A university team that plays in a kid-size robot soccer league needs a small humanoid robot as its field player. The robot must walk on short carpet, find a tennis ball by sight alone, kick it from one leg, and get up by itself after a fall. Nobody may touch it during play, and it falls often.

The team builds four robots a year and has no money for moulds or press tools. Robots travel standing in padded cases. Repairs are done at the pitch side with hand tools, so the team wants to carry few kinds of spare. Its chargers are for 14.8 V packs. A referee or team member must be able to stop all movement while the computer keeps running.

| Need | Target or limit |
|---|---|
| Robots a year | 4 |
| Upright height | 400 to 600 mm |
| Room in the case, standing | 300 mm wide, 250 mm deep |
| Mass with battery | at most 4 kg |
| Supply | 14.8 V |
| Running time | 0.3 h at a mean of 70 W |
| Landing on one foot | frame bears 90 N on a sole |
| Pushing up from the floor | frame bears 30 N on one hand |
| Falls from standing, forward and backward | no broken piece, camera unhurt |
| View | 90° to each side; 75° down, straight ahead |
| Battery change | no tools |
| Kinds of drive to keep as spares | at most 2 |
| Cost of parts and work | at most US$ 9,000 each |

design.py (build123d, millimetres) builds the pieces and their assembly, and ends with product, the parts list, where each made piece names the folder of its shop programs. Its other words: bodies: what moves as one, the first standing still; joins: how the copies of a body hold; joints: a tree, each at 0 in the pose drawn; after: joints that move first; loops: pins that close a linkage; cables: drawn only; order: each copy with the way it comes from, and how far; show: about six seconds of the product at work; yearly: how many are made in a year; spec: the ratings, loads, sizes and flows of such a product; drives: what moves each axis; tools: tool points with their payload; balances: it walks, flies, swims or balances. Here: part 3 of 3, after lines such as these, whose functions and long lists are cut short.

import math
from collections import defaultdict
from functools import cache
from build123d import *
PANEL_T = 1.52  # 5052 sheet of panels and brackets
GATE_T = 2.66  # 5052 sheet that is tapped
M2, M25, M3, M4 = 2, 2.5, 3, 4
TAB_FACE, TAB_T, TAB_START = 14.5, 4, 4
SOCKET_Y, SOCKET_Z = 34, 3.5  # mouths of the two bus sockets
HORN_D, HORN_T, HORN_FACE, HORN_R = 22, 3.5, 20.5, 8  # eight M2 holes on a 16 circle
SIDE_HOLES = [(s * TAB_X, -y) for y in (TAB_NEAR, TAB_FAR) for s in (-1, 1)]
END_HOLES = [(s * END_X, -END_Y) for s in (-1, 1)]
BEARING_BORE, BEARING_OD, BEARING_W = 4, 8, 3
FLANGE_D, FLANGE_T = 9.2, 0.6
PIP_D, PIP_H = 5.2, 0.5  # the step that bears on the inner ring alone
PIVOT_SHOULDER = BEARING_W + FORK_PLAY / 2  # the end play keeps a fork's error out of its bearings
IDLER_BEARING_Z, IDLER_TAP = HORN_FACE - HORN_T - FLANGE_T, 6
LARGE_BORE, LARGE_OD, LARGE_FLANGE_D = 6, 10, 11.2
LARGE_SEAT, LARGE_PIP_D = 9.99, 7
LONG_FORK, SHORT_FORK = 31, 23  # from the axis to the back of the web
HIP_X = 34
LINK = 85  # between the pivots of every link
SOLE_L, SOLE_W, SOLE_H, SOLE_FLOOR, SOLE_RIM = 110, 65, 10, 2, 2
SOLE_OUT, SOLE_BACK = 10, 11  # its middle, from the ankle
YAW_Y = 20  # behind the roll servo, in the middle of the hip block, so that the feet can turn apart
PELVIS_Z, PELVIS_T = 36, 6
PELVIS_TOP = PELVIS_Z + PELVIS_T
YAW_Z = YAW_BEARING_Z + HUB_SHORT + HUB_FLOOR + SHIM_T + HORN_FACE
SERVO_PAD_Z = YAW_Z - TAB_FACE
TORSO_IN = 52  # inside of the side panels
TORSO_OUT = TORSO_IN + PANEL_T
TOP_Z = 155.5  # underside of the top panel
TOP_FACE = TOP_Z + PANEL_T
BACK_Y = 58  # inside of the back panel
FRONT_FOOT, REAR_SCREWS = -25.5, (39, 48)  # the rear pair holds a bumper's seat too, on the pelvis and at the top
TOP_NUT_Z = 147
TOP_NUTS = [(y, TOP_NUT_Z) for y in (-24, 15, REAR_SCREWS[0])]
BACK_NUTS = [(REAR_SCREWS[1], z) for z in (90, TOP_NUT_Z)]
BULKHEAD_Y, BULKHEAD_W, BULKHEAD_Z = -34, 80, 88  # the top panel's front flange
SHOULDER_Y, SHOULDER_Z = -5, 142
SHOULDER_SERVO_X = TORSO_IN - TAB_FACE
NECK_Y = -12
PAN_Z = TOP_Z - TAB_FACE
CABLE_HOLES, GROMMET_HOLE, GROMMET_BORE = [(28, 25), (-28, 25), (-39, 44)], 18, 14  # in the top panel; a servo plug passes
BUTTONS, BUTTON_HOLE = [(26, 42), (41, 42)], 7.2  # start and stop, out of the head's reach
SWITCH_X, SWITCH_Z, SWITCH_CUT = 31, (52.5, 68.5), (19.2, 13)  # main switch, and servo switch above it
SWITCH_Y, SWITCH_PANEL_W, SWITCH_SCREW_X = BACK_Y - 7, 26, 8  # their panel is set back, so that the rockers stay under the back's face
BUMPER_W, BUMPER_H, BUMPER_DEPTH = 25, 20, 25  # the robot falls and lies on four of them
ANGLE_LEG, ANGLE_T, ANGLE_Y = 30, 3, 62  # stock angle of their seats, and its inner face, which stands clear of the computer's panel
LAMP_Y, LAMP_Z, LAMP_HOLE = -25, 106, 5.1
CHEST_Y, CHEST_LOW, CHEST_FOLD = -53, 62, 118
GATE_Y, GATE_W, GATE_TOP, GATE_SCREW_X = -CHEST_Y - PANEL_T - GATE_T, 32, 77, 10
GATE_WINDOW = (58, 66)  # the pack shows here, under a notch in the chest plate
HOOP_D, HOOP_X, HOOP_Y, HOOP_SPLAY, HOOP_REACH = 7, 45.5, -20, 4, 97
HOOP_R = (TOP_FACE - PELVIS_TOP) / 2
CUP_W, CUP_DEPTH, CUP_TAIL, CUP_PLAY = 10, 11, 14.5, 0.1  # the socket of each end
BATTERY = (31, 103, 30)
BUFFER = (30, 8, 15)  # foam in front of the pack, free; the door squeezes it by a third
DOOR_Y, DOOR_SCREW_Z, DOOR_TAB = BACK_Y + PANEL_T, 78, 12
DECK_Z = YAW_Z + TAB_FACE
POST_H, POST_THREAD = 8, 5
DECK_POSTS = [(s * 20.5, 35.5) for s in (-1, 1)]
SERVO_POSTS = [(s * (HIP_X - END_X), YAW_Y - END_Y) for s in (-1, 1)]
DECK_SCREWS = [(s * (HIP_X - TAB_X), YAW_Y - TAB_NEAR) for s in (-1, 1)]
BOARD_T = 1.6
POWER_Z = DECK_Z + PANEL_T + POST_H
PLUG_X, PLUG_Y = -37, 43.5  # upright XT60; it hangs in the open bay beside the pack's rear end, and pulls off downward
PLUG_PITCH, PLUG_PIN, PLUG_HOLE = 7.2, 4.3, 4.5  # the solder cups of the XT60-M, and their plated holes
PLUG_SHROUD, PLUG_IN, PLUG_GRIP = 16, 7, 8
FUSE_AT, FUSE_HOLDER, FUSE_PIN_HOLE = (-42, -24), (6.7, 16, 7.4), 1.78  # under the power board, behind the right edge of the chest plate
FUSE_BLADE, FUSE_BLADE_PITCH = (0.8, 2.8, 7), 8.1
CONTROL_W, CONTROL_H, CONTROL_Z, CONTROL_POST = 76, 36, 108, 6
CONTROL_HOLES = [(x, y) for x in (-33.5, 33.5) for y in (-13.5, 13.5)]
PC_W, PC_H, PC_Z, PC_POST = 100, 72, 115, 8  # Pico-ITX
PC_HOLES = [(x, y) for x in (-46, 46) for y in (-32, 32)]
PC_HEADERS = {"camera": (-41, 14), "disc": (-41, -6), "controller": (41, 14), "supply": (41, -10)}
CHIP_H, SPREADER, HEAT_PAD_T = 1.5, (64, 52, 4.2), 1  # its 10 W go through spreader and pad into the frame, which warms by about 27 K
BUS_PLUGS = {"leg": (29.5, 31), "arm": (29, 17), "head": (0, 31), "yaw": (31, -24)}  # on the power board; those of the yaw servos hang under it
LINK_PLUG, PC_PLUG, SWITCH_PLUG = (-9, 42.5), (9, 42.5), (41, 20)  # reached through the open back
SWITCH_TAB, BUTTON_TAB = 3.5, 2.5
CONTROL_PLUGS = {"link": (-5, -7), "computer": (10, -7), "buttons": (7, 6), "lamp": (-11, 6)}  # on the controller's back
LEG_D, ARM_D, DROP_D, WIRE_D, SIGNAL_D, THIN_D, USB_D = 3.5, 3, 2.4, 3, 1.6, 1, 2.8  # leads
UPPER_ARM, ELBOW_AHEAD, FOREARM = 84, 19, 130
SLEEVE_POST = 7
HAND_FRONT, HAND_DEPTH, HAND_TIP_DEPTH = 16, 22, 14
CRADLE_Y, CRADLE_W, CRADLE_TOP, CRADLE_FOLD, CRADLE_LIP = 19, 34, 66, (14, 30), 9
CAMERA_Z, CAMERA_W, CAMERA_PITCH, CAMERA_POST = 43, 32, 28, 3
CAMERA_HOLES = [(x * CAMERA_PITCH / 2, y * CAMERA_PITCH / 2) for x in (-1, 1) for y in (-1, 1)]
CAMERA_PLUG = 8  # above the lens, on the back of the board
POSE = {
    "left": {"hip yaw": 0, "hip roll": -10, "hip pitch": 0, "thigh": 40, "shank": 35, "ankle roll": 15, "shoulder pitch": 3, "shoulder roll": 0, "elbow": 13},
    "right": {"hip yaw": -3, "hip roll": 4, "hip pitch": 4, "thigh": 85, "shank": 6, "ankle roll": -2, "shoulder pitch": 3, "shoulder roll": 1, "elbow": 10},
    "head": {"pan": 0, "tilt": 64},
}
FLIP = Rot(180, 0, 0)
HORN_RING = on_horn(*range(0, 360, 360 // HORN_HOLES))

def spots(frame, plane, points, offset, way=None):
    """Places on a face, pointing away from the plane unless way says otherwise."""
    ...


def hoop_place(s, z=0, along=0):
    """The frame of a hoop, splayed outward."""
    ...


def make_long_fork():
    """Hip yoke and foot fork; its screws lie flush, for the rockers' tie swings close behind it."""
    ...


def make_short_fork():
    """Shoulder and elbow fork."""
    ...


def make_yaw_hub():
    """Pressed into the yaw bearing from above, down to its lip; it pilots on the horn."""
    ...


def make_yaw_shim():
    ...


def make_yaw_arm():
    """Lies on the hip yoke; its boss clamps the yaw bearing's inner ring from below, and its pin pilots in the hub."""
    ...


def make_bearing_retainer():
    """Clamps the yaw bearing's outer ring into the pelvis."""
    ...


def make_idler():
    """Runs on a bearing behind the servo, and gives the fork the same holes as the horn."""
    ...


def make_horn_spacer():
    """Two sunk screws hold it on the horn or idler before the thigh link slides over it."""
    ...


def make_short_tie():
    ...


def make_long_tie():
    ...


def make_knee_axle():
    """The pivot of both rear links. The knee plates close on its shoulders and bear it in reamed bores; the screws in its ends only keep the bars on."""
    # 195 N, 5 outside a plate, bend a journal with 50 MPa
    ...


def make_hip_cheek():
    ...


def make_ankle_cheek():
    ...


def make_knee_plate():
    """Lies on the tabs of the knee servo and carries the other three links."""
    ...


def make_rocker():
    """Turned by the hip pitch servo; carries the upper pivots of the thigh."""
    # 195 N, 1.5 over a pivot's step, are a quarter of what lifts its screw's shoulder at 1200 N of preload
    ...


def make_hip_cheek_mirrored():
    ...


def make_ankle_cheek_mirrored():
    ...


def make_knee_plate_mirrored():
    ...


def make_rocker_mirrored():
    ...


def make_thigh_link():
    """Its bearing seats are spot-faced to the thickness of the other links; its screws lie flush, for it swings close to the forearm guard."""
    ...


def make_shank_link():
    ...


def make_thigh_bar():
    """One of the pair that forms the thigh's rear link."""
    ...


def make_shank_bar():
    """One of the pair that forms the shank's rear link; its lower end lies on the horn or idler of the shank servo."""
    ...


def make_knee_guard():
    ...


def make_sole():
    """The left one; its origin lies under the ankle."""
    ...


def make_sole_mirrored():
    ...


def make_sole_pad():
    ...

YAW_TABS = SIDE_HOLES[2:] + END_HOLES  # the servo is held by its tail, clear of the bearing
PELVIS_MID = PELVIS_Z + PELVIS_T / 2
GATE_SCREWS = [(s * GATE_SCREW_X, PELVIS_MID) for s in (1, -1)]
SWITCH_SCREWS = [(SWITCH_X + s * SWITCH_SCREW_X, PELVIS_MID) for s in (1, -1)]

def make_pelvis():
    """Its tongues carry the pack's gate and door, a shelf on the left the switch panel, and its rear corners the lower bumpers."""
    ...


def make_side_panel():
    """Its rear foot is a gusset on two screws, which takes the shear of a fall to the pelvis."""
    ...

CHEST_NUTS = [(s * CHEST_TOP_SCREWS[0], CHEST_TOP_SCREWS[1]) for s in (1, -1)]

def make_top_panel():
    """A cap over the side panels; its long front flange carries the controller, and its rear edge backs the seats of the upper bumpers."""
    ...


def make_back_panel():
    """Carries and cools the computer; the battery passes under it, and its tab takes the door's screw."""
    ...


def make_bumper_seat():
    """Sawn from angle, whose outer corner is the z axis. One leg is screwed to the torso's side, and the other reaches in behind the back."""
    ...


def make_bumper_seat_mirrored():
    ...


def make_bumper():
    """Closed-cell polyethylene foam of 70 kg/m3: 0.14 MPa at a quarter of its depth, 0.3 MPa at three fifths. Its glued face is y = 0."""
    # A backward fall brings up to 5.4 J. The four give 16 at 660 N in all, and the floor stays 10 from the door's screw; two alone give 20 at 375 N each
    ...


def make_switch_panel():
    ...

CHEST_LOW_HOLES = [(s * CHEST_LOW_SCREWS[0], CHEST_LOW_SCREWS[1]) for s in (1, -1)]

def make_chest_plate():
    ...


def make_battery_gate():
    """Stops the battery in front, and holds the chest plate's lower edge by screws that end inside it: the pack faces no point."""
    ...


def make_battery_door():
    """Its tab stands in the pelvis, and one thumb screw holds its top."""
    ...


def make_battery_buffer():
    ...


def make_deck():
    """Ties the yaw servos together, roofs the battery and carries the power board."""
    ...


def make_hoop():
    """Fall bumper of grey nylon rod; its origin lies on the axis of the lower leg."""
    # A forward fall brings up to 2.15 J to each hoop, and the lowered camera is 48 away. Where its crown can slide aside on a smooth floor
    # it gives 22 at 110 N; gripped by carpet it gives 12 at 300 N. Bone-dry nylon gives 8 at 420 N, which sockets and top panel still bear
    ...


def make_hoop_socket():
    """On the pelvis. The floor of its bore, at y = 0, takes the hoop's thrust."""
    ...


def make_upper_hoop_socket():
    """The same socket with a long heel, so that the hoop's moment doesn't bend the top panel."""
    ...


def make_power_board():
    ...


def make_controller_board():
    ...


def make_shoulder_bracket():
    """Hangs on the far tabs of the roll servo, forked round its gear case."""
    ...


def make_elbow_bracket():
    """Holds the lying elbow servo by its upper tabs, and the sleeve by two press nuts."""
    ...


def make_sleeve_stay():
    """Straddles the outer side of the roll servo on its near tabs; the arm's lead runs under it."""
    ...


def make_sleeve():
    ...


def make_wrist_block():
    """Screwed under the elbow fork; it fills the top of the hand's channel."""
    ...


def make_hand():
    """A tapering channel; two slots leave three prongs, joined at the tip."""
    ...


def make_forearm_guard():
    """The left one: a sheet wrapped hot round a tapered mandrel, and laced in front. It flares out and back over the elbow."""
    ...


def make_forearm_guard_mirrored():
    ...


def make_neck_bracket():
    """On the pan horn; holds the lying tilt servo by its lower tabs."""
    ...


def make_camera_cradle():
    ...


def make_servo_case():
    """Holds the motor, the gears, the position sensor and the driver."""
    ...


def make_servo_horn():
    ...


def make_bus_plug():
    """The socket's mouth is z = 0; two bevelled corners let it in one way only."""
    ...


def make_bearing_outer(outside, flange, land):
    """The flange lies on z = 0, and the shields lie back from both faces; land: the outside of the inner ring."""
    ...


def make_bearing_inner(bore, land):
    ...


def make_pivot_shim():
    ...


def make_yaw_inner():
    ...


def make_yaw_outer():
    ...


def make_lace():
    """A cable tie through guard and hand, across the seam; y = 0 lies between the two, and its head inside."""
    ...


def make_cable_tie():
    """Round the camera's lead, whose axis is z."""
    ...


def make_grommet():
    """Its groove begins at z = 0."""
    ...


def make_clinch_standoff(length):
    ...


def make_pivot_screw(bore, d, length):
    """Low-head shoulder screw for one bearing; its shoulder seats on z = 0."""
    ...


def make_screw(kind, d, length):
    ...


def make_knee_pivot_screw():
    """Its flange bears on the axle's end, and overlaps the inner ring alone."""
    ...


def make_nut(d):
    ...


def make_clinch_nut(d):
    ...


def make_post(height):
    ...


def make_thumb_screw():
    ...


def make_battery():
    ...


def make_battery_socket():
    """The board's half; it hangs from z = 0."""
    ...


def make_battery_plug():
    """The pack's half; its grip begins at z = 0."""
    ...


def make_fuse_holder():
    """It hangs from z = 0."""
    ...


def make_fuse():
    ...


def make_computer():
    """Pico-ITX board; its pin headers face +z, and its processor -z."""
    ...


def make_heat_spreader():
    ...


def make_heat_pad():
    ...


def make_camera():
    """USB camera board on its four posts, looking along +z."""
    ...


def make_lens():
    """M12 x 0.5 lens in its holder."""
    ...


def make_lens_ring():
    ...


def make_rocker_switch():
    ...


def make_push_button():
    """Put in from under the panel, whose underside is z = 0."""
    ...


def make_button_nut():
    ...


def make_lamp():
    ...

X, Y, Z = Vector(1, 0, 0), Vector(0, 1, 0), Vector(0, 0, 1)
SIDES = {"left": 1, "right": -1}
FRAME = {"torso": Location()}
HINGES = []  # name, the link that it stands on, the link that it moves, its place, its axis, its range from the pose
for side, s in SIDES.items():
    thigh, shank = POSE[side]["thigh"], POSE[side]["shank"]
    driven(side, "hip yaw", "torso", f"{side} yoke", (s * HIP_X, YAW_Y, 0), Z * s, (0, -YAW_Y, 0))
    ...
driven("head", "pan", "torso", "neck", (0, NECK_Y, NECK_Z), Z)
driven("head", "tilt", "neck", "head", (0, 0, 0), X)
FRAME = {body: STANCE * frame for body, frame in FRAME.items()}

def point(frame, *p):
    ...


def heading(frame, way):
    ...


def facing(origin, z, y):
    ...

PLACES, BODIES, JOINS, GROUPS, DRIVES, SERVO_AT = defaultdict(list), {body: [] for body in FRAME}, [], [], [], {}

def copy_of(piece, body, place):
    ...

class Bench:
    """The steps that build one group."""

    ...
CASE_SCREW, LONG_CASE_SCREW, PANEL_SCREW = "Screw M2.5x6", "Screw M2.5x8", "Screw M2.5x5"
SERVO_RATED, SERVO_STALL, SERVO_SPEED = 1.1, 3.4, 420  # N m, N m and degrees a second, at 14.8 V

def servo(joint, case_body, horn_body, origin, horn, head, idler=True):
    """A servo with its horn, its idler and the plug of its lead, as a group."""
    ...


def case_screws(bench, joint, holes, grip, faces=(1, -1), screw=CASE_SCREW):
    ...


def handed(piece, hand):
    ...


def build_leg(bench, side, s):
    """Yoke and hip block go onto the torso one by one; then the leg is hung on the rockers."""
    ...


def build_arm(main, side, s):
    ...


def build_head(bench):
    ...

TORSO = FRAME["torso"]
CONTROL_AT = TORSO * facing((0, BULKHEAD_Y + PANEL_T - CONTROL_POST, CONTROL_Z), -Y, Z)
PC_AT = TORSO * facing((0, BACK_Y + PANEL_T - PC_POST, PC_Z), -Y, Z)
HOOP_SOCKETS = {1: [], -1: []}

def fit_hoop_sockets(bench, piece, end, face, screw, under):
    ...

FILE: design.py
def fit_bumper(bench, s, hand, z, side, screw):
    """A seat with its foam. It is pushed forward before its screws are tightened; side: the face that it lies on."""
    group, corner = Bench(f"bumper {s:+} at {z:g}"), TORSO * Pos(s * (side + ANGLE_T), ANGLE_Y + ANGLE_T, z) * Rot(180, 90 + s * 90, 0)
    seat = group.fit(handed("Bumper seat", hand), "torso", corner)
    JOINS.append([group.fit("Bumper", "torso", corner * Pos(ANGLE_T + BUMPER_W / 2, 0, 0) * FLIP, Y, 10), seat, "glue"])
    bench.take(group, TORSO, Y, 30)
    bench.drive(screw, "torso", spots(TORSO, Plane.YZ, [(y, z) for y in REAR_SCREWS], s * (side + ANGLE_T)))


def build_top():
    bench = Bench("top")
    panel = bench.fit("Top panel", "torso", TORSO)
    bench.drive("Clinch nut", "torso", spots(TORSO, Plane.XY, CHEST_NUTS, TOP_Z, -1), 5, panel)
    fit_hoop_sockets(bench, "Upper hoop socket", 1, TOP_FACE, CASE_SCREW, TOP_Z)
    posts = [copy_of("Controller standoff", "torso", place) for place in spots(CONTROL_AT, Plane.XY, CONTROL_HOLES, -CONTROL_POST, 1)]
    bench.put(posts, heading(CONTROL_AT, -Z), 10)
    JOINS.extend([post, panel, "press"] for post in posts)
    bench.drive("Grommet", "torso", spots(TORSO, Plane.XY, CABLE_HOLES, TOP_Z), 8)
    bench.take(servo("head pan", "torso", "neck", (0, NECK_Y, PAN_Z), Z, -Y, idler=False), TORSO, -Z, 20)
    case_screws(bench, "head pan", SIDE_HOLES, PANEL_T, faces=(1,))
    for place in BUTTONS:
        bench.fit("Push button", "torso", TORSO * Pos(*place, TOP_Z), -Z, 15)
        bench.fit("Button nut", "torso", TORSO * Pos(*place, TOP_FACE), Z, 12)
    bench.fit("Controller board", "torso", CONTROL_AT, Z, 15)
    bench.drive("Screw M3x5", "torso", spots(CONTROL_AT, Plane.XY, CONTROL_HOLES, BOARD_T))
    return bench


def build_back():
    bench = Bench("back")
    panel = bench.fit("Back panel", "torso", TORSO)
    posts = [copy_of("Computer standoff", "torso", place) for place in spots(PC_AT, Plane.XY, PC_HOLES, -PC_POST, 1)]
    bench.put(posts, heading(PC_AT, -Z), 10)
    JOINS.extend([post, panel, "press"] for post in posts)
    bench.drive("Door nut", "torso", spots(TORSO, Plane.XZ, [(0, DOOR_SCREW_Z)], -BACK_Y, 1), 5, panel)
    computer, spreader = Bench("computer"), PC_AT * Pos(0, 0, -CHIP_H)
    computer.put(unit := [copy_of("Computer", "torso", PC_AT), copy_of("Computer heat spreader", "torso", spreader)])
    JOINS.append([computer.fit("Thermal pad", "torso", spreader * Pos(0, 0, -SPREADER[2]), -Z, 10), unit[1], "glue"])
    bench.take(computer, PC_AT, Z, 30)
    bench.drive("Screw M3x5", "torso", spots(PC_AT, Plane.XY, PC_HOLES, BOARD_T))
    return bench


def build_torso(bench):
    bench.fit("Pelvis", "torso", TORSO)
    fit_hoop_sockets(bench, "Hoop socket", 0, PELVIS_TOP, "Screw M2.5x10", PELVIS_Z)
    for side, s in SIDES.items():
        bench.take(servo(f"{side} hip yaw", "torso", f"{side} yoke", (s * HIP_X, YAW_Y, YAW_Z), -Z, Y, idler=False), TORSO, Z, 20)
        case_screws(bench, f"{side} hip yaw", YAW_TABS, SERVO_PAD_Z - PELVIS_Z, faces=(1,), screw="Sunk screw M2.5x12")
    switches = Bench("switches")
    panel = switches.fit("Switch panel", "torso", TORSO * Pos(0, SWITCH_Y, 0))
    for z in SWITCH_Z:
        JOINS.append([switches.fit("Rocker switch", "torso", TORSO * facing((SWITCH_X, SWITCH_Y + PANEL_T, z), Y, Z), Z, 22), panel, "snap"])
    bench.take(switches, TORSO, Y, 25)
    bench.drive(CASE_SCREW, "torso", spots(TORSO, Plane.XZ, SWITCH_SCREWS, -SWITCH_Y - PANEL_T))
    deck = Bench("deck")
    plate = deck.fit("Deck", "torso", TORSO * Pos(0, 0, DECK_Z))
    deck.drive("Clinch nut", "torso", spots(TORSO, Plane.XY, DECK_POSTS, DECK_Z, -1), 5, plate)
    bench.take(deck, TORSO, Z, 20)
    bench.drive(CASE_SCREW, "torso", spots(TORSO, Plane.XY, DECK_SCREWS, DECK_Z + PANEL_T))
    bench.drive("Board post", "torso", spots(TORSO, Plane.XY, DECK_POSTS + SERVO_POSTS, DECK_Z + PANEL_T))
    power = Bench("power")
    board = power.fit("Power board", "torso", TORSO * Pos(0, 0, POWER_Z))
    inlet = power.fit("Battery socket", "torso", TORSO * Pos(PLUG_X, PLUG_Y, POWER_Z), -Z, 10)
    holder = power.fit("Fuse holder", "torso", TORSO * Pos(*FUSE_AT, POWER_Z), -Z, 10)
    JOINS.extend([piece, board, "solder"] for piece in (inlet, holder))
    bench.take(power, TORSO, Z, 40)
    bench.drive(PANEL_SCREW, "torso", spots(TORSO, Plane.XY, DECK_POSTS + SERVO_POSTS, POWER_Z + BOARD_T))
    for side, s in SIDES.items():
        wall = Bench(f"{side} side")
        panel = wall.fit("Side panel", "torso", TORSO * Pos(s * (TORSO_IN + PANEL_T / 2), 0, 0))
        wall.drive("Clinch nut", "torso", spots(TORSO, Plane.YZ, TOP_NUTS + BACK_NUTS, s * TORSO_IN, -s), 5, panel)
        wall.take(servo(f"{side} shoulder pitch", "torso", f"{side} shoulder", (s * SHOULDER_SERVO_X, SHOULDER_Y, SHOULDER_Z), X * s, Z, idler=False), TORSO,
                  X * -s, 20)
        case_screws(wall, f"{side} shoulder pitch", SIDE_HOLES, PANEL_T, faces=(1,))
        if side == "right":
            lamp, = spots(TORSO, Plane.YZ, [(LAMP_Y, LAMP_Z)], 1 - TORSO_IN)
            JOINS.append([wall.fit("Lamp", "torso", lamp, -Z, 12), panel, "glue"])
        bench.take(wall, TORSO, X * s, 60)
        bench.drive(CASE_SCREW, "torso", spots(TORSO, Plane.YZ, [(FRONT_FOOT, PELVIS_MID)], s * TORSO_OUT))
        fit_bumper(bench, s, s, PELVIS_MID, TORSO_OUT, "Screw M2.5x10")
    bench.take(build_top(), TORSO, Z, 80)
    bench.take(build_back(), TORSO, Y, 50)
    for s in (1, -1):
        bench.drive(PANEL_SCREW, "torso", spots(TORSO, Plane.YZ, TOP_NUTS[:-1] + BACK_NUTS[:-1], s * (TORSO_OUT + PANEL_T)))
        fit_bumper(bench, s, -s, TOP_NUT_Z, TORSO_OUT + PANEL_T, LONG_CASE_SCREW)
    gate = Bench("gate")
    plate = gate.fit("Battery gate", "torso", TORSO * Pos(0, -GATE_Y, 0))
    JOINS.append([gate.fit("Battery buffer", "torso", TORSO * Pos(0, -GATE_Y, GATE_WINDOW[0] - BUFFER[2] / 2), Y, 10), plate, "glue"])
    bench.take(gate, TORSO, -Y, 15)
    bench.drive(LONG_CASE_SCREW, "torso", spots(TORSO, Plane.XZ, GATE_SCREWS, GATE_Y + GATE_T))
    bench.fit("Chest plate", "torso", TORSO, -Y, 50)
    bench.drive("Bright screw M2.5x4", "torso", spots(TORSO, Plane.XZ, CHEST_LOW_HOLES, -CHEST_Y))
    bench.drive(PANEL_SCREW, "torso", spots(TORSO, Plane.XY, CHEST_NUTS, TOP_FACE + PANEL_T))
    for s, sockets in HOOP_SOCKETS.items():
        hoop = bench.fit("Hoop", "torso", TORSO * hoop_place(s, PELVIS_TOP + CUP_W / 2), -Y, 20)
        JOINS.extend([hoop, socket, "glue"] for socket in sockets)
    JOINS.append([bench.fit("Fuse", "torso", TORSO * Pos(*FUSE_AT, POWER_Z - FUSE_HOLDER[2]), -Z, FUSE_BLADE[2] + 1), holder, "press"])
    bench.fit("Battery", "torso", TORSO * Pos(0, DOOR_Y - BATTERY[1] / 2, PELVIS_TOP), Y, 115)
    bench.fit("Battery door", "torso", TORSO * Pos(0, DOOR_Y, 0), Z, PELVIS_T + 2)
    bench.drive("Thumb screw", "torso", spots(TORSO, Plane.XZ, [(0, DOOR_SCREW_Z)], -DOOR_Y - PANEL_T))
    plug = copy_of("Battery plug", "torso", TORSO * Pos(PLUG_X, PLUG_Y, POWER_Z - PLUG_SHROUD))
    way_out = (-Z * (PLUG_IN + 1), Y * 10, Z * 6, Y * 50)  # off its socket, and backward over the bumper
    bench.steps.append({"put": [plug], "path": [heading(TORSO, move) for move in way_out]})
    JOINS.append([plug, inlet, "press"])


ROBOT = Bench("robot")
build_torso(ROBOT)
for side, s in SIDES.items():
    build_leg(ROBOT, side, s)
for side, s in SIDES.items():
    build_arm(ROBOT, side, s)
build_head(ROBOT)


# ---------------------------------------------------------------- cables
# Pack 14.8 V, 1800 mAh, 54 A -> its protection board, 45 A lasting and cutting off at 60 A -> AWG 16 -> XT60 -> 20 A blade fuse -> the transistors
#   of both rails, three of 10 A side by side for the servos. The switches only pull their gates, with 3 mA.
# Servo rail, 14.8 V, 4 A mean and 9 A in a step; on with both switches, so the upper one is the stop that cuts all twenty drives. Each servo has
#   its own driver and position sensor, and takes 1.9 A at stall. Every lead carries the rail and the RS-485 pair. No servo passes current on:
#   each hangs on a drop of AWG 24 that is spliced into its trunk, and its 3 A plug carries its own current only.
#   Leg (hip pitch, hip roll, thigh; past the knee ankle roll, shank): 9.5 A at stall, 10 A fuse, 13 A plug, trunk AWG 18 and then AWG 20.
#   Arm (shoulder pitch, shoulder roll, elbow): 5.7 A, 6.3 A fuse, 7 A plug, AWG 20. Head (pan, tilt): 3.8 A, 4 A fuse, 7 A plug, AWG 20.
#   Hip yaw: 1.9 A, 2.5 A fuse, 3 A plug. Both legs at stall and the logic are 24 A, which the blade fuse carries for many minutes. All twenty at
#   stall and the logic are 39 A, and 44 A on a full pack: cells, protection, XT60 and transistors bear that for the few seconds until the fuse opens.
# Logic rail, 5 V, 3 A: on with the main switch -> 3 A fuse -> step-down converter -> computer (2 A) and controller (0.1 A).
# Controller, 3.3 V: bus master with the bus's bias and TVS array, inertial sensor, battery alarm, start and stop buttons, lamp.
# The computer takes its supply and the USB leads of controller and camera, with the camera's earth lead, on pin headers; their plugs pass the grommets.
CABLES = []
BOARD_TOP = POWER_Z + BOARD_T
ARCH, ARCH_WAY = Vector(-40, 24, 227), Vector(-1, 1, 0).normalized()  # the top of the camera's lead
NAPE, NAPE_WAY = Vector(-8, -8, 213), Vector(-3, 5, 2).normalized()  # its tie over the neck


def via(body, p, way=None):
    return (body, point(FRAME[body], *p), way and heading(FRAME[body], Vector(way).normalized()))


def torso(*p, way=None):
    return via("torso", p, way)


def bends(body, s, *points):
    return [via(body, (s * x, y, z)) for x, y, z in points]


def turned_back(stop):
    """The same splice, for a lead that leaves it the other way."""
    body, p, way = stop
    return (body, p, [-v for v in way])


def socket(joint):
    body, place = SERVO_AT[joint]
    return (body, point(place, 0, 1 - SOCKET_Y, -SOCKET_Z), heading(place, Y))


def board_plug(limb, s, z, way=Z):
    x, y = BUS_PLUGS[limb]
    return torso(s * x, y, z, way=way)


def control_plug(name, aside=0):
    x, z = CONTROL_PLUGS[name]
    return torso(x + aside, BULKHEAD_Y + 4, CONTROL_Z + z, way=Y)


def computer_header(name, aside=0):
    """The camera's header opens upward, under its grommet, and the others toward the middle."""
    x, z = PC_HEADERS[name]
    if name == "camera":
        return [torso(CABLE_HOLES[2][0] + aside, CABLE_HOLES[2][1], height, way=-Z) for height in (TOP_FACE, PC_Z + z + 6)]
    return [torso(x - 5, BACK_Y - PC_POST - 5, PC_Z + z, way=X)]


def lead(d, *stops, finish="black rubber"):
    """Where a stop gives no direction, the lead runs evenly between its neighbours."""
    through = []
    for before, (body, p, way), after in zip((stops[0], *stops), stops, (*stops[1:], stops[-1])):
        back, on = Vector(p) - Vector(before[1]), Vector(after[1]) - Vector(p)
        through.append([body, p, way or [round(v, 4) for v in (back * on.length ** 2 + on * back.length ** 2).normalized()]])
    CABLES.append({"d": d, "finish": finish, "through": through})


def wire_leg(side, s):
    """Slack for yaw and roll lies behind the pelvis, for pitch and thigh behind the thigh, and for the shank over the ankle"""
    hip, knee, ankle = (f"{side} {link}" for link in ("hip", "knee", "ankle"))
    lead(DROP_D, board_plug("yaw", s, POWER_Z - 4, -Z), board_plug("yaw", s, POWER_Z - 10, -Z),
         *bends("torso", s, (27, -25, 64), (20, -37, 61), (29, -49, 64), (39, -40, 64), (37, -27, 63)), socket(f"{side} hip yaw"))
    at_hip, at_knee, at_ankle = via(hip, (0, 62, -32), -Z), via(knee, (0, 22, -40), -3 * Y - Z), via(ankle, (-s * 5, 20, 48), -Y)
    if side == "left":
        behind_thigh = bends(hip, 1, (4, 62, -61), (2, 66, -93), (12, 46, -106), (9, 16, -94), (1, 3, -101))
        over_ankle = bends(ankle, 1, (-4, 11, 57), (-6, 30, 73), (-6, 52, 64), (-6, 42, 48))
    else:
        behind_thigh = bends(hip, 1, (0, 56, -62), (0, 30, -84), (0, 2, -74), (0, -14, -52), (0, -30, -44))
        over_ankle = bends(ankle, 1, (6, 52, 69), (9, 71, 64), (7, 70, 46), (5, 43, 43))
    lead(LEG_D, board_plug("leg", s, BOARD_TOP + 8), board_plug("leg", s, BOARD_TOP + 23),
         *bends("torso", s, (39, 32, 121), (48, 34, 119), (53, 35, 113), (50, 35, 89), (48.5, 40, 66), (48.5, 53, 49), (47, 56.5, 36), (38, 57, 26),
                (24, 60, 18)),
         *bends(hip, s, (-12, 66, -2), (-3, 65, -18)), at_hip, *behind_thigh, at_knee)
    lead(DROP_D, at_hip, *bends(hip, s, (-2, 53, -44)), socket(f"{side} hip pitch"))
    lead(DROP_D, at_hip, *bends(hip, s, (4, 52, -46), (2, 13, -47)), socket(f"{side} hip roll"))
    lead(DROP_D, at_knee, *bends(knee, s, (-2, 8, -43)), socket(f"{side} thigh"))
    lead(ARM_D, turned_back(at_knee), *over_ankle, at_ankle)
    lead(DROP_D, at_ankle, *bends(ankle, s, (-2, 6, 43)), socket(f"{side} ankle roll"))
    lead(DROP_D, turned_back(at_ankle), *bends(ankle, s, (-4, 38, 47)), socket(f"{side} shank"))


def wire_arm(side, s):
    arm = f"{side} upper arm"
    in_torso, in_sleeve = torso(s * 29, 19, 124, way=Z), via(arm, (s * 20, 2, -20), -Z)
    over_shoulder = [(42, 30, 176), (61, 39, 173)] if side == "left" else [(38, 23, 173), (51, 24, 185), (63, 31, 187), (71, 39, 177)]
    lead(ARM_D, board_plug("arm", s, BOARD_TOP + 6), in_torso)
    lead(ARM_D, in_torso, torso(s * 30, 22, TOP_Z, way=Z), *bends("torso", s, *over_shoulder),
         *bends(arm, s, (-2, 51, 13), (23, 56, 12), (30, 39, 23), (20, 16, 26), (17, 4, 8)), in_sleeve)
    lead(DROP_D, turned_back(in_torso), *bends("torso", s, (34, 16, 105), (35, 4, 98)), socket(f"{side} shoulder pitch"))
    lead(DROP_D, in_sleeve, *bends(arm, s, (17, 1, -39), (13, 1, -41)), socket(f"{side} shoulder roll"))
    lead(DROP_D, in_sleeve, *bends(arm, s, (21, 7, -40), (19, 17, -63), (9, 29, -76)), socket(f"{side} elbow"))


def wire_head():
    """The tilt servo's lead is 155 long outside the torso; the way round the neck at the far end of the pan is 112."""
    under_pan, camera = torso(0, 36, 123, way=Z), (-CRADLE_Y - PANEL_T, CAMERA_Z + CAMERA_PLUG)
    lead(ARM_D, board_plug("head", 0, BOARD_TOP + 6), under_pan)
    lead(DROP_D, under_pan, socket("head pan"))
    lead(DROP_D, under_pan, torso(-12, 31, 139), torso(-25, 27, TOP_Z, way=Z), *bends("torso", 1, (-28, 35, 174), (-20, 53, 175), (2, 61, 170)),
         *bends("neck", 1, (26, 72, -9), (24, 68, 7), (10, 60, 10)), socket("head tilt"))
    lead(USB_D, via("head", (2, *camera), Y), via("head", (2, -8, 46)), *[torso(*(NAPE + NAPE_WAY * k), way=NAPE_WAY) for k in (-3, 3)],
         *[torso(*(ARCH + ARCH_WAY * k), way=ARCH_WAY) for k in (-6, 6)], torso(-56, 43, 203), torso(-50, 43, 180), *computer_header("camera", -2))
    lead(SIGNAL_D, via("head", (-2.5, *camera), Y), *bends("head", 1, (-3, -8, 50), (-3, 7, 43), (-5, 21, 25)),
         *bends("torso", 1, (-13, -9, 208), (-28, 14, 193), (-36, 31, 177)), *computer_header("camera", 2))


def wire_torso():
    """The controller's lead is 105 long, and is plugged through the open back; the pack's leads leave its rear end, and come out with it."""
    lead(SIGNAL_D, control_plug("link"), *bends("torso", 1, (-15, -8, 104), (-2, 10, 108), (-12, 28, 110), (-9, 42, 104)),
         *[torso(*LINK_PLUG, BOARD_TOP + z, way=-Z) for z in (8, 4)])
    lead(SIGNAL_D, control_plug("computer"), torso(10, 4, 108), torso(16, 32, 120), *computer_header("controller"))
    lead(DROP_D, *[torso(*PC_PLUG, BOARD_TOP + z, way=Z) for z in (5, 10)], torso(17, 43, 106), *computer_header("supply"), finish="red rubber")
    for k, (x, y) in enumerate((x + s * BUTTON_TAB, y) for x, y in BUTTONS for s in (-1, 1)):
        lead(THIN_D, control_plug("buttons", 1.25 * k - 2), torso(6 + 1.5 * k, 0, 116), torso(14 + 2 * k, 26 - k, 120), torso(x, y - 8, TOP_Z - 16, way=Y + Z),
             torso(x, y, TOP_Z - 13.5, way=Y))
    for k, (x, z) in enumerate((SWITCH_X + s * SWITCH_TAB, z) for z in SWITCH_Z for s in (-1, 1)):
        y = SWITCH_PLUG[1] + 2 * k - 3
        lead(THIN_D, torso(SWITCH_PLUG[0], y, BOARD_TOP + 5, way=Z), torso(51, y, 100), torso(51, y + 6, 88), torso(46, 31 + k, z + 11),
             torso(x + 6, 38 - k % 2, z + 8), torso(x, SWITCH_Y - 13.5, z + 1, way=-Z), finish="red rubber")
    for s, finish, sag in ((-1, "red rubber", [(-34, 50, 44), (-26, 54, 43)]), (1, "black rubber", [(-30, 46, 48)])):
        lead(THIN_D, control_plug("lamp", s * 0.6), torso(-16 + s, -21, 108), torso(-28, LAMP_Y, LAMP_Z + s * 1.2),
             torso(4 - TORSO_IN, LAMP_Y, LAMP_Z + s * 1.2, way=-X))
        lead(WIRE_D, torso(PLUG_X + s * PLUG_PITCH / 2, PLUG_Y, POWER_Z - PLUG_SHROUD - PLUG_GRIP - 2, way=-Z), *bends("torso", 1, *sag),
             torso(1 - BATTERY[0] / 2, DOOR_Y - 6 - s * 2.5, PELVIS_TOP + WIRE_D, way=X), finish=finish)


for side, s in SIDES.items():
    wire_leg(side, s)
    wire_arm(side, s)
wire_head()
wire_torso()
TIES = [facing(ARCH + ARCH_WAY * along, ARCH_WAY, Z) for along in (-4, 4)] + [facing(NAPE, NAPE_WAY, Z)]
ROBOT.steps.append({"put": [copy_of("Cable tie", "torso", TORSO * place) for place in TIES], "in_place": "tied"})


# ---------------------------------------------------------------- at work
def from_pose(**limbs):
    """Joint values for angles that count from the straight robot."""
    return {f"{limb} {joint}": angle - POSE[limb][joint] for limb, joints in limbs.items() for joint, angle in joints.items()}


def move(seconds, **limbs):
    return {"move": from_pose(**limbs), "seconds": seconds}


def leg(yaw, roll, pitch, thigh, shank, ankle):
    return {"hip yaw": yaw, "hip roll": roll, "hip pitch": pitch, "thigh": thigh, "shank": shank, "ankle roll": ankle}


def arm_at(pitch, roll, elbow):
    return {"shoulder pitch": pitch, "shoulder roll": roll, "elbow": elbow}


RIGHT_OUT, RIGHT_DOWN = leg(0, 14, 4, 85, 6, -12), leg(0, 12, 0, 36, 31, -17)
SHOW = [
    move(0.7, head={"pan": 60, "tilt": 15}, right=RIGHT_OUT | arm_at(3, 18, 30), left=arm_at(3, 18, 30)),
    move(0.8, head={"pan": -60, "tilt": 15}, right=leg(0, 14, 0, 55, 55, -19)),
    move(0.6, head={"pan": -15, "tilt": 55}, right=leg(0, 14, -8, 20, 75, -19) | arm_at(45, 25, 60), left=arm_at(-35, 20, 30)),
    move(0.35, right=leg(0, 14, 15, 70, -10, -19) | arm_at(-35, 30, 20), left=arm_at(55, 20, 70)),
    move(0.55, head={"pan": 0, "tilt": 20}, right=RIGHT_DOWN),
    move(0.5, left=leg(22, 4, 10, 68, 62, 1) | arm_at(-30, 26, 30), right={"hip yaw": -12} | arm_at(45, 22, 70)),
    move(0.5, left=POSE["left"] | arm_at(40, 20, 60), right=RIGHT_DOWN | arm_at(-20, 30, 30)),
    move(0.8, head={"pan": 0, "tilt": -10}, left=arm_at(170, 25, 20), right=leg(10, 16, 8, 65, 55, -21) | arm_at(170, 25, 20)),
    move(0.8, head=POSE["head"], left=arm_at(20, 12, 30), right=RIGHT_OUT | arm_at(20, 15, 30)),
    move(0.4, **POSE),
]
LEGS_APART, STRETCHED = {"left shoulder roll": 25, "right shoulder roll": 25, "right hip roll": 12}, {"thigh": -15, "shank": -8}
ARMS_OUT = {"left shoulder roll": 70, "right shoulder roll": 70}
FIRST = {
    "left hip yaw": ARMS_OUT | from_pose(left=leg(0, 20, 0, 20, 20, 0), right=leg(-30, 35, 0, 20, 20, 0)),
    "right hip yaw": ARMS_OUT | from_pose(left=leg(-30, 35, 0, 20, 20, 0), right=leg(0, 20, 0, 20, 20, 0)),
    "left hip roll": {"left shoulder roll": 60, "right shoulder roll": 30, "right hip roll": 15},
    "right hip roll": {"right shoulder roll": 60, "left shoulder roll": 30, "left hip roll": 25},
    "left hip pitch": LEGS_APART | from_pose(left=STRETCHED),
    "right hip pitch": LEGS_APART | from_pose(left={"hip roll": 5}, right=STRETCHED | {"hip roll": 5}),
    "right thigh": LEGS_APART,
    "left shank": LEGS_APART,
    "right shank": LEGS_APART | {"right thigh": -45},
    "right ankle roll": {"right hip roll": 15},
    "right shoulder pitch": {"right shoulder roll": 15},
    "head pan": from_pose(head={"tilt": 0}),
}

BLACK = "black anodised"


def copies(piece, shape):
    return [place * shape for place in PLACES[piece]]


def made(folder, material, finish=BLACK, **more):
    return {"folder": folder, "material": material, "finish": finish, **more}


def bought(name, material, finish, grams, *threads):
    return {"bought": name, "material": material, "finish": finish, "grams": grams, **({"threads": list(threads)} if threads else {})}


def thread(d, pitch, xy, z0, z1, male=False):
    return {"male": male, "d": d, "pitch": pitch, "from": [*xy, z0], "to": [*xy, z1]}


def shoulder_screw(bore, d, pitch, length, grams):
    return bought(f"low-head shoulder screw {bore} x {PIVOT_SHOULDER:g}, M{d} x {length}", "stainless steel 303", "stainless steel", grams,
                  thread(d, pitch, (0, 0), 0, -length, True))


def post(height):
    return bought(f"male-female hexagon standoff M2.5 x {height} + {POST_THREAD}, 5 across flats, brass", "brass", "brass", round(0.17 * height, 1),
                  thread(M25, 0.45, (0, 0), 0, -POST_THREAD, True), thread(M25, 0.45, (0, 0), height, height - POST_THREAD))


SHEET, PLATE, BRIGHT = "aluminium 5052-H32", "aluminium 6061-T6", "aluminium"
GUARD_GREY = "#34383b plastic"
SERVO = "bus servo RX-28 class, RS-485, 14.8 V, 193:1 metal gears, 3.4 N m"
BEARING, LARGE_BEARING = "flanged ball bearing MF84ZZ 4 x 8 x 3", "flanged ball bearing MF106ZZ 6 x 10 x 3"
YAW_BEARING = "thin-section ball bearing 6705ZZ 25 x 32 x 4"
COMPUTER = "Pico-ITX computer, 1.6 GHz, 5 V 10 W, fanless, with heat spreader and wireless"
CAMERA = "USB camera module 640 x 480, 30 frames a second, 5 V, M12 lens"
BUTTON = "panel push button M7, momentary, 0.5 A, with nut"
CABLE_TIE = "miniature cable tie 1.8 x 71"

if __name__ == "__main__":
    assembly = Compound(children=[
        *copies("Pelvis", make_pelvis()),  # Pelvis
        *copies("Side panel", make_side_panel()),  # Side panel
        *copies("Top panel", make_top_panel()),  # Top panel
        *copies("Back panel", make_back_panel()),  # Back panel
        *copies("Bumper seat", make_bumper_seat()),  # Bumper seat
        *copies("Bumper seat mirrored", make_bumper_seat_mirrored()),  # Bumper seat mirrored
        *copies("Bumper", make_bumper()),  # Bumper
        *copies("Switch panel", make_switch_panel()),  # Switch panel
        *copies("Chest plate", make_chest_plate()),  # Chest plate
        *copies("Battery gate", make_battery_gate()),  # Battery gate
        *copies("Battery door", make_battery_door()),  # Battery door
        *copies("Battery buffer", make_battery_buffer()),  # Battery buffer
        *copies("Deck", make_deck()),  # Deck

        *copies("Hoop", make_hoop()),  # Hoop
        *copies("Hoop socket", make_hoop_socket()),  # Hoop socket
        *copies("Upper hoop socket", make_upper_hoop_socket()),  # Upper hoop socket
        *copies("Power board", make_power_board()),  # Power board
        *copies("Controller board", make_controller_board()),  # Controller board
        *copies("Neck bracket", make_neck_bracket()),  # Neck bracket
        *copies("Camera cradle", make_camera_cradle()),  # Camera cradle
        *copies("Short fork", make_short_fork()),  # Short fork
        *copies("Shoulder bracket", make_shoulder_bracket()),  # Shoulder bracket
        *copies("Elbow bracket", make_elbow_bracket()),  # Elbow bracket
        *copies("Hand", make_hand()),  # Hand
        *copies("Wrist block", make_wrist_block()),  # Wrist block
        *copies("Sleeve stay", make_sleeve_stay()),  # Sleeve stay
        *copies("Sleeve", make_sleeve()),  # Sleeve
        *copies("Forearm guard", make_forearm_guard()),  # Forearm guard
        *copies("Forearm guard mirrored", make_forearm_guard_mirrored()),  # Forearm guard mirrored
        *copies("Yaw hub", make_yaw_hub()),  # Yaw hub
        *copies("Yaw shim", make_yaw_shim()),  # Yaw shim
        *copies("Yaw arm", make_yaw_arm()),  # Yaw arm
        *copies("Bearing retainer", make_bearing_retainer()),  # Bearing retainer
        *copies("Long fork", make_long_fork()),  # Long fork
        *copies("Hip cheek", make_hip_cheek()),  # Hip cheek
        *copies("Hip cheek mirrored", make_hip_cheek_mirrored()),  # Hip cheek mirrored
        *copies("Rocker", make_rocker()),  # Rocker
        *copies("Rocker mirrored", make_rocker_mirrored()),  # Rocker mirrored
        *copies("Thigh link", make_thigh_link()),  # Thigh link
        *copies("Thigh bar", make_thigh_bar()),  # Thigh bar
        *copies("Knee plate", make_knee_plate()),  # Knee plate
        *copies("Knee plate mirrored", make_knee_plate_mirrored()),  # Knee plate mirrored
        *copies("Knee axle", make_knee_axle()),  # Knee axle
        *copies("Horn spacer", make_horn_spacer()),  # Horn spacer
        *copies("Shank link", make_shank_link()),  # Shank link
        *copies("Shank bar", make_shank_bar()),  # Shank bar
        *copies("Knee guard", make_knee_guard()),  # Knee guard
        *copies("Short tie", make_short_tie()),  # Short tie
        *copies("Long tie", make_long_tie()),  # Long tie
        *copies("Ankle cheek", make_ankle_cheek()),  # Ankle cheek
        *copies("Ankle cheek mirrored", make_ankle_cheek_mirrored()),  # Ankle cheek mirrored
        *copies("Sole", make_sole()),  # Sole
        *copies("Sole mirrored", make_sole_mirrored()),  # Sole mirrored
        *copies("Sole pad", make_sole_pad()),  # Sole pad
        *copies("Idler", make_idler()),  # Idler
        *copies("Servo case", make_servo_case()),  # Servo case
        *copies("Servo horn", make_servo_horn()),  # Servo horn
        *copies("Bearing inner ring", make_bearing_inner(BEARING_BORE, PIP_D)),  # Bearing inner ring
        *copies("Bearing outer ring", make_bearing_outer(BEARING_OD, FLANGE_D, PIP_D)),  # Bearing outer ring
        *copies("Large bearing inner ring", make_bearing_inner(LARGE_BORE, LARGE_PIP_D)),  # Large bearing inner ring
        *copies("Large bearing outer ring", make_bearing_outer(LARGE_OD, LARGE_FLANGE_D, LARGE_PIP_D)),  # Large bearing outer ring
        *copies("Yaw bearing inner ring", make_yaw_inner()),  # Yaw bearing inner ring
        *copies("Yaw bearing outer ring", make_yaw_outer()),  # Yaw bearing outer ring
        *copies("Pivot screw", make_pivot_screw(BEARING_BORE, M3, 5)),  # Pivot screw
        *copies("Rocker pivot screw", make_pivot_screw(LARGE_BORE, M4, 3)),  # Rocker pivot screw
        *copies("Knee pivot screw", make_knee_pivot_screw()),  # Knee pivot screw
        *copies("Pivot shim", make_pivot_shim()),  # Pivot shim
        *copies("Battery", make_battery()),  # Battery
        *copies("Battery plug", make_battery_plug()),  # Battery plug
        *copies("Battery socket", make_battery_socket()),  # Battery socket
        *copies("Fuse holder", make_fuse_holder()),  # Fuse holder
        *copies("Fuse", make_fuse()),  # Fuse
        *copies("Computer", make_computer()),  # Computer
        *copies("Computer heat spreader", make_heat_spreader()),  # Computer heat spreader
        *copies("Thermal pad", make_heat_pad()),  # Thermal pad
        *copies("Camera board", make_camera()),  # Camera board
        *copies("Camera lens", make_lens()),  # Camera lens
        *copies("Lens ring", make_lens_ring()),  # Lens ring
        *copies("Rocker switch", make_rocker_switch()),  # Rocker switch
        *copies("Push button", make_push_button()),  # Push button
        *copies("Button nut", make_button_nut()),  # Button nut
        *copies("Lamp", make_lamp()),  # Lamp
        *copies("Board post", make_post(POST_H)),  # Board post
        *copies("Controller standoff", make_clinch_standoff(CONTROL_POST)),  # Controller standoff
        *copies("Computer standoff", make_clinch_standoff(PC_POST)),  # Computer standoff
        *copies("Sleeve post", make_post(SLEEVE_POST)),  # Sleeve post
        *copies("Thumb screw", make_thumb_screw()),  # Thumb screw
        *copies("Bus plug", make_bus_plug()),  # Bus plug
        *copies("Grommet", make_grommet()),  # Grommet
        *copies("Lace", make_lace()),  # Lace
        *copies("Cable tie", make_cable_tie()),  # Cable tie
        *copies("Clinch nut", make_clinch_nut(M25)),  # Clinch nut
        *copies("Door nut", make_clinch_nut(M3)),  # Door nut
        *copies("Nut M2.5", make_nut(M25)),  # Nut M2.5
        *copies("Screw M2x4", make_screw("cap", M2, 4)),  # Screw M2x4
        *copies("Screw M2x5", make_screw("cap", M2, 5)),  # Screw M2x5
        *copies("Screw M2x10", make_screw("cap", M2, 10)),  # Screw M2x10
        *copies("Screw M2x12", make_screw("cap", M2, 12)),  # Screw M2x12
        *copies("Screw M2.5x5", make_screw("button", M25, 5)),  # Screw M2.5x5
        *copies("Screw M2.5x6", make_screw("button", M25, 6)),  # Screw M2.5x6
        *copies("Screw M2.5x8", make_screw("button", M25, 8)),  # Screw M2.5x8
        *copies("Screw M2.5x10", make_screw("button", M25, 10)),  # Screw M2.5x10
        *copies("Bright screw M2.5x4", make_screw("button", M25, 4)),  # Bright screw M2.5x4
        *copies("Screw M3x5", make_screw("button", M3, 5)),  # Screw M3x5
        *copies("Sunk screw M2x5", make_screw("sunk", M2, 5)),  # Sunk screw M2x5
        *copies("Sunk screw M2x6", make_screw("sunk", M2, 6)),  # Sunk screw M2x6
        *copies("Sunk screw M2x10", make_screw("sunk", M2, 10)),  # Sunk screw M2x10
        *copies("Sunk screw M2.5x6", make_screw("sunk", M25, 6)),  # Sunk screw M2.5x6
        *copies("Sunk screw M2.5x8", make_screw("sunk", M25, 8)),  # Sunk screw M2.5x8
        *copies("Sunk screw M2.5x12", make_screw("sunk", M25, 12)),  # Sunk screw M2.5x12
    ])

product = {
    "name": "Kid-size soccer humanoid",
    "yearly": 4,
    "pieces": {
        "Pelvis": made("pelvis", PLATE),
        "Side panel": made("side_panel", SHEET),
        "Top panel": made("top_panel", SHEET),
        "Back panel": made("back_panel", SHEET),
        "Bumper seat": made("bumper_seat", PLATE),
        "Bumper seat mirrored": made("bumper_seat_mirrored", PLATE),
        "Bumper": made("bumper", "foam", "black foam"),
        "Switch panel": made("switch_panel", SHEET),
        "Chest plate": made("chest_plate", SHEET),
        "Battery gate": made("battery_gate", SHEET),
        "Battery door": made("battery_door", SHEET),
        "Battery buffer": made("battery_buffer", "foam", "black foam"),
        "Deck": made("deck", SHEET),
        "Hoop": made("hoop", "PA6", "#66696c plastic"),
        "Hoop socket": made("hoop_socket", PLATE),
        "Upper hoop socket": made("upper_hoop_socket", PLATE),
        "Power board": made("power_board", "FR4", "green plastic"),
        "Controller board": made("controller_board", "FR4", "green plastic"),
        "Neck bracket": made("neck_bracket", SHEET),
        "Camera cradle": made("camera_cradle", SHEET),
        "Short fork": made("short_fork", SHEET),
        "Shoulder bracket": made("shoulder_bracket", SHEET),
        "Elbow bracket": made("elbow_bracket", SHEET),
        "Hand": made("hand", SHEET),
        "Wrist block": made("wrist_block", PLATE),
        "Sleeve stay": made("sleeve_stay", SHEET),
        "Sleeve": made("sleeve", "ABS", GUARD_GREY),
        "Forearm guard": made("forearm_guard", "ABS", GUARD_GREY),
        "Forearm guard mirrored": made("forearm_guard_mirrored", "ABS", GUARD_GREY),
        "Yaw hub": made("yaw_hub", PLATE, BRIGHT),
        "Yaw shim": made("yaw_shim", SHEET, BRIGHT),
        "Yaw arm": made("yaw_arm", PLATE, BRIGHT),
        "Bearing retainer": made("bearing_retainer", SHEET),
        "Long fork": made("long_fork", SHEET),
        "Hip cheek": made("hip_cheek", PLATE),
        "Hip cheek mirrored": made("hip_cheek_mirrored", PLATE),
        "Rocker": made("rocker", PLATE),
        "Rocker mirrored": made("rocker_mirrored", PLATE),
        "Thigh link": made("thigh_link", SHEET),
        "Thigh bar": made("thigh_bar", SHEET),
        "Knee plate": made("knee_plate", PLATE),
        "Knee plate mirrored": made("knee_plate_mirrored", PLATE),
        "Knee axle": made("knee_axle", PLATE),
        "Horn spacer": made("horn_spacer", PLATE, BRIGHT),
        "Shank link": made("shank_link", SHEET),
        "Shank bar": made("shank_bar", SHEET),
        "Knee guard": made("knee_guard", SHEET),
        "Short tie": made("short_tie", PLATE),
        "Long tie": made("long_tie", PLATE),
        "Ankle cheek": made("ankle_cheek", PLATE),
        "Ankle cheek mirrored": made("ankle_cheek_mirrored", PLATE),
        "Sole": made("sole", PLATE),
        "Sole mirrored": made("sole_mirrored", PLATE),
        "Sole pad": made("sole_pad", "rubber", "black rubber"),
        "Idler": made("idler", PLATE, BRIGHT),
        "Servo case": bought(SERVO, "PA6-GF30", "#1c1d20 plastic", 68,
                             *[thread(M25, 0.45, xy, s * TAB_FACE, s * (TAB_FACE - TAB_T)) for xy in SIDE_HOLES + END_HOLES for s in (1, -1)],
                             thread(M3, 0.5, (0, 0), -IDLER_BEARING_Z, IDLER_TAP - IDLER_BEARING_Z)),
        "Servo horn": bought(SERVO, PLATE, BRIGHT, 4, *[thread(M2, 0.4, xy, HORN_FACE, HORN_FACE - HORN_T) for xy in HORN_RING]),
        "Bearing inner ring": bought(BEARING, "bearing steel 100Cr6", "steel", 0.2),
        "Bearing outer ring": bought(BEARING, "bearing steel 100Cr6", "steel", 0.5),
        "Large bearing inner ring": bought(LARGE_BEARING, "bearing steel 100Cr6", "steel", 0.25),
        "Large bearing outer ring": bought(LARGE_BEARING, "bearing steel 100Cr6", "steel", 0.6),
        "Yaw bearing inner ring": bought(YAW_BEARING, "bearing steel 100Cr6", "steel", 2.5),
        "Yaw bearing outer ring": bought(YAW_BEARING, "bearing steel 100Cr6", "steel", 4.5),
        "Pivot screw": shoulder_screw(BEARING_BORE, M3, 0.5, 5, 0.9),
        "Rocker pivot screw": shoulder_screw(LARGE_BORE, M4, 0.7, 3, 1.5),
        "Knee pivot screw": bought("flanged button head screw ISO 7380-2 M3 x 6", "stainless steel 304", "stainless steel", 0.6,
                                   thread(M3, 0.5, (0, 0), 0, -6, True)),
        "Pivot shim": bought("inner-ring shim 6 x 7 x 0.5", "stainless steel 304", "stainless steel", 0.04),
        "Battery": bought("lithium polymer pack 4S 14.8 V 1800 mAh 30C, with 45 A protection board (cut-off 60 A) and thermistor", "PVC", "#232a9a plastic",
                          185),
        "Battery plug": bought("XT60-F female plug, 30 A lasting, 60 A peak", "PA6", "yellow plastic", 3.5),
        "Battery socket": bought("XT60-M male plug, upright, for 4.5 holes at 7.2 pitch, 30 A lasting, 60 A peak", "PA6", "yellow plastic", 3.5),
        "Fuse holder": bought("board holder for a mini blade fuse, 30 A", "PA6", "black plastic", 1.5),
        "Fuse": bought("mini blade fuse 20 A, 32 V", "PA6", "yellow plastic", 0.6),
        "Computer": bought(COMPUTER, "FR4", "#1d5a34 plastic", 95),
        "Computer heat spreader": bought(COMPUTER, "aluminium 6063-T6", BRIGHT, 38),
        "Thermal pad": bought("self-adhesive thermal pad 64 x 52 x 1, 3 W/m K", "silicone", "grey rubber", 9),
        "Camera board": bought(CAMERA, "FR4", "#39456b plastic", 6, *[thread(M2, 0.4, xy, 0, CAMERA_POST + BOARD_T) for xy in CAMERA_HOLES]),
        "Camera lens": bought(CAMERA, "ABS", "black plastic", 6),
        "Lens ring": bought(CAMERA, PLATE, BRIGHT, 0.9),
        "Rocker switch": bought("rocker switch 21 x 15, 1-pole, 3 A at 24 V DC, solder tags", "PA6", "black plastic", 4),
        "Push button": bought(BUTTON, "ABS", "black plastic", 2, thread(7, 0.75, (0, 0), 0, 6, True)),
        "Button nut": bought(BUTTON, "brass C360", "nickel", 0.7, thread(7, 0.75, (0, 0), 0, 1.8)),
        "Lamp": {"bought": "LED 5", "finish": "#2438ff plastic"},
        "Board post": post(POST_H),
        "Controller standoff": {"bought": f"STANDOFF M3x{CONTROL_POST}"},
        "Computer standoff": {"bought": f"STANDOFF M3x{PC_POST}"},
        "Sleeve post": post(SLEEVE_POST),
        "Thumb screw": bought("knurled thumb screw DIN 653 M3 x 6", "stainless steel 303", "stainless steel", 2.5, thread(M3, 0.5, (0, 0), 0, -6, True)),
        "Bus plug": bought("keyed crimp plug, 4 pins at 2.5 pitch, 3 A, friction fit", "PA6", "white plastic", 0.4),
        "Grommet": bought("rubber grommet for an 18 hole in 1.5 sheet, bore 14", "rubber", "black rubber", 0.9),
        "Lace": bought(CABLE_TIE, "PA6", "black plastic", 0.1),
        "Cable tie": bought(CABLE_TIE, "PA6", "black plastic", 0.1),
        "Clinch nut": {"bought": "CLINCH M2.5"},
        "Door nut": {"bought": "CLINCH M3"},
        "Nut M2.5": {"bought": "ISO4032 M2.5"},
        "Screw M2x4": {"bought": "ISO4762 M2x4", "finish": "blackened steel"},
        "Screw M2x5": {"bought": "ISO4762 M2x5", "finish": "stainless steel"},
        "Screw M2x10": {"bought": "ISO4762 M2x10", "finish": "stainless steel"},
        "Screw M2x12": {"bought": "ISO4762 M2x12", "finish": "stainless steel"},
        "Screw M2.5x5": {"bought": "ISO7380 M2.5x5", "finish": "blackened steel"},
        "Screw M2.5x6": {"bought": "ISO7380 M2.5x6", "finish": "blackened steel"},
        "Screw M2.5x8": {"bought": "ISO7380 M2.5x8", "finish": "blackened steel"},
        "Screw M2.5x10": {"bought": "ISO7380 M2.5x10", "finish": "blackened steel"},
        "Bright screw M2.5x4": {"bought": "ISO7380 M2.5x4", "finish": "stainless steel"},
        "Screw M3x5": {"bought": "ISO7380 M3x5"},
        "Sunk screw M2x5": {"bought": "ISO10642 M2x5", "finish": "stainless steel"},
        "Sunk screw M2x6": {"bought": "ISO10642 M2x6", "finish": "stainless steel"},
        "Sunk screw M2x10": {"bought": "ISO10642 M2x10", "finish": "stainless steel"},
        "Sunk screw M2.5x6": {"bought": "ISO10642 M2.5x6"},
        "Sunk screw M2.5x8": {"bought": "ISO10642 M2.5x8"},
        "Sunk screw M2.5x12": {"bought": "ISO10642 M2.5x12"},
    },
    "bodies": BODIES,
    "joins": JOINS,
    "joints": [{"name": name, "type": "hinge", "on": on, "moves": moves, "at": point(FRAME[on] * pivot, 0, 0, 0), "axis": heading(FRAME[on], axis),
                **({"range": limits} if limits else {}),
                **({"after": {other: angle for other, angle in FIRST[name].items() if other != name}} if name in FIRST else {})}
               for name, on, moves, pivot, axis, limits in HINGES],
    "loops": [{"between": [f"{side} {link}", f"{side} {end}"], "at": point(FRAME[f"{side} {link}"], 0, 0, -LINK), "axis": heading(FRAME[f"{side} {link}"], X)}
              for side in SIDES for link, end in (("thigh rear", "knee"), ("shank front", "ankle"))],
    "drives": DRIVES,
    "tools": [{"on": f"Hand-{k}", "at": point(FRAME[f"{side} forearm"], 0, HAND_TIP_DEPTH / 2 - HAND_FRONT, -FOREARM), "payload_kg": 0}
              for k, side in enumerate(SIDES, 1)],
    "balances": True,
    "cables": CABLES,
    "order": GROUPS + ROBOT.steps,
    "show": SHOW,
    "spec": {"grams": 3000, "volts": 14.8, "watts": 70, "run_hours": 0.3,
             # What the frame bears, whether the servos hold or give way: a landing at three times its weight, its whole weight on one hand,
             # a forward fall, a backward fall on two bumpers alone, and stalled leg servos
             "loads": [
                 {"on": "Sole-1", "newtons": 90, "way": [0, 0, 1], "at": point(FRAME["left foot"], SOLE_OUT, SOLE_BACK, -LONG_FORK - SOLE_FLOOR)},
                 {"on": "Hand-1", "newtons": 30, "way": heading(FRAME["left forearm"], Y), "at": point(FRAME["left forearm"], 0, -HAND_FRONT, 3 - FOREARM)},
                 {"on": "Hoop-1", "newtons": 300, "way": heading(TORSO, Y), "at": point(PLACES["Hoop"][0], 0, -HOOP_REACH - HOOP_D / 2, HOOP_R)},
                 *[{"on": f"Bumper seat-{k}", "newtons": 375, "way": heading(TORSO, -Y), "at": point(place, ANGLE_T + BUMPER_W / 2, 0, 0)}
                   for k, place in enumerate(PLACES["Bumper seat"], 1)],
                 *[{"joint": f"left {joint}", "newton_metres": SERVO_STALL} for joint in ("hip roll", "hip pitch", "thigh", "shank", "ankle roll")]]},
}
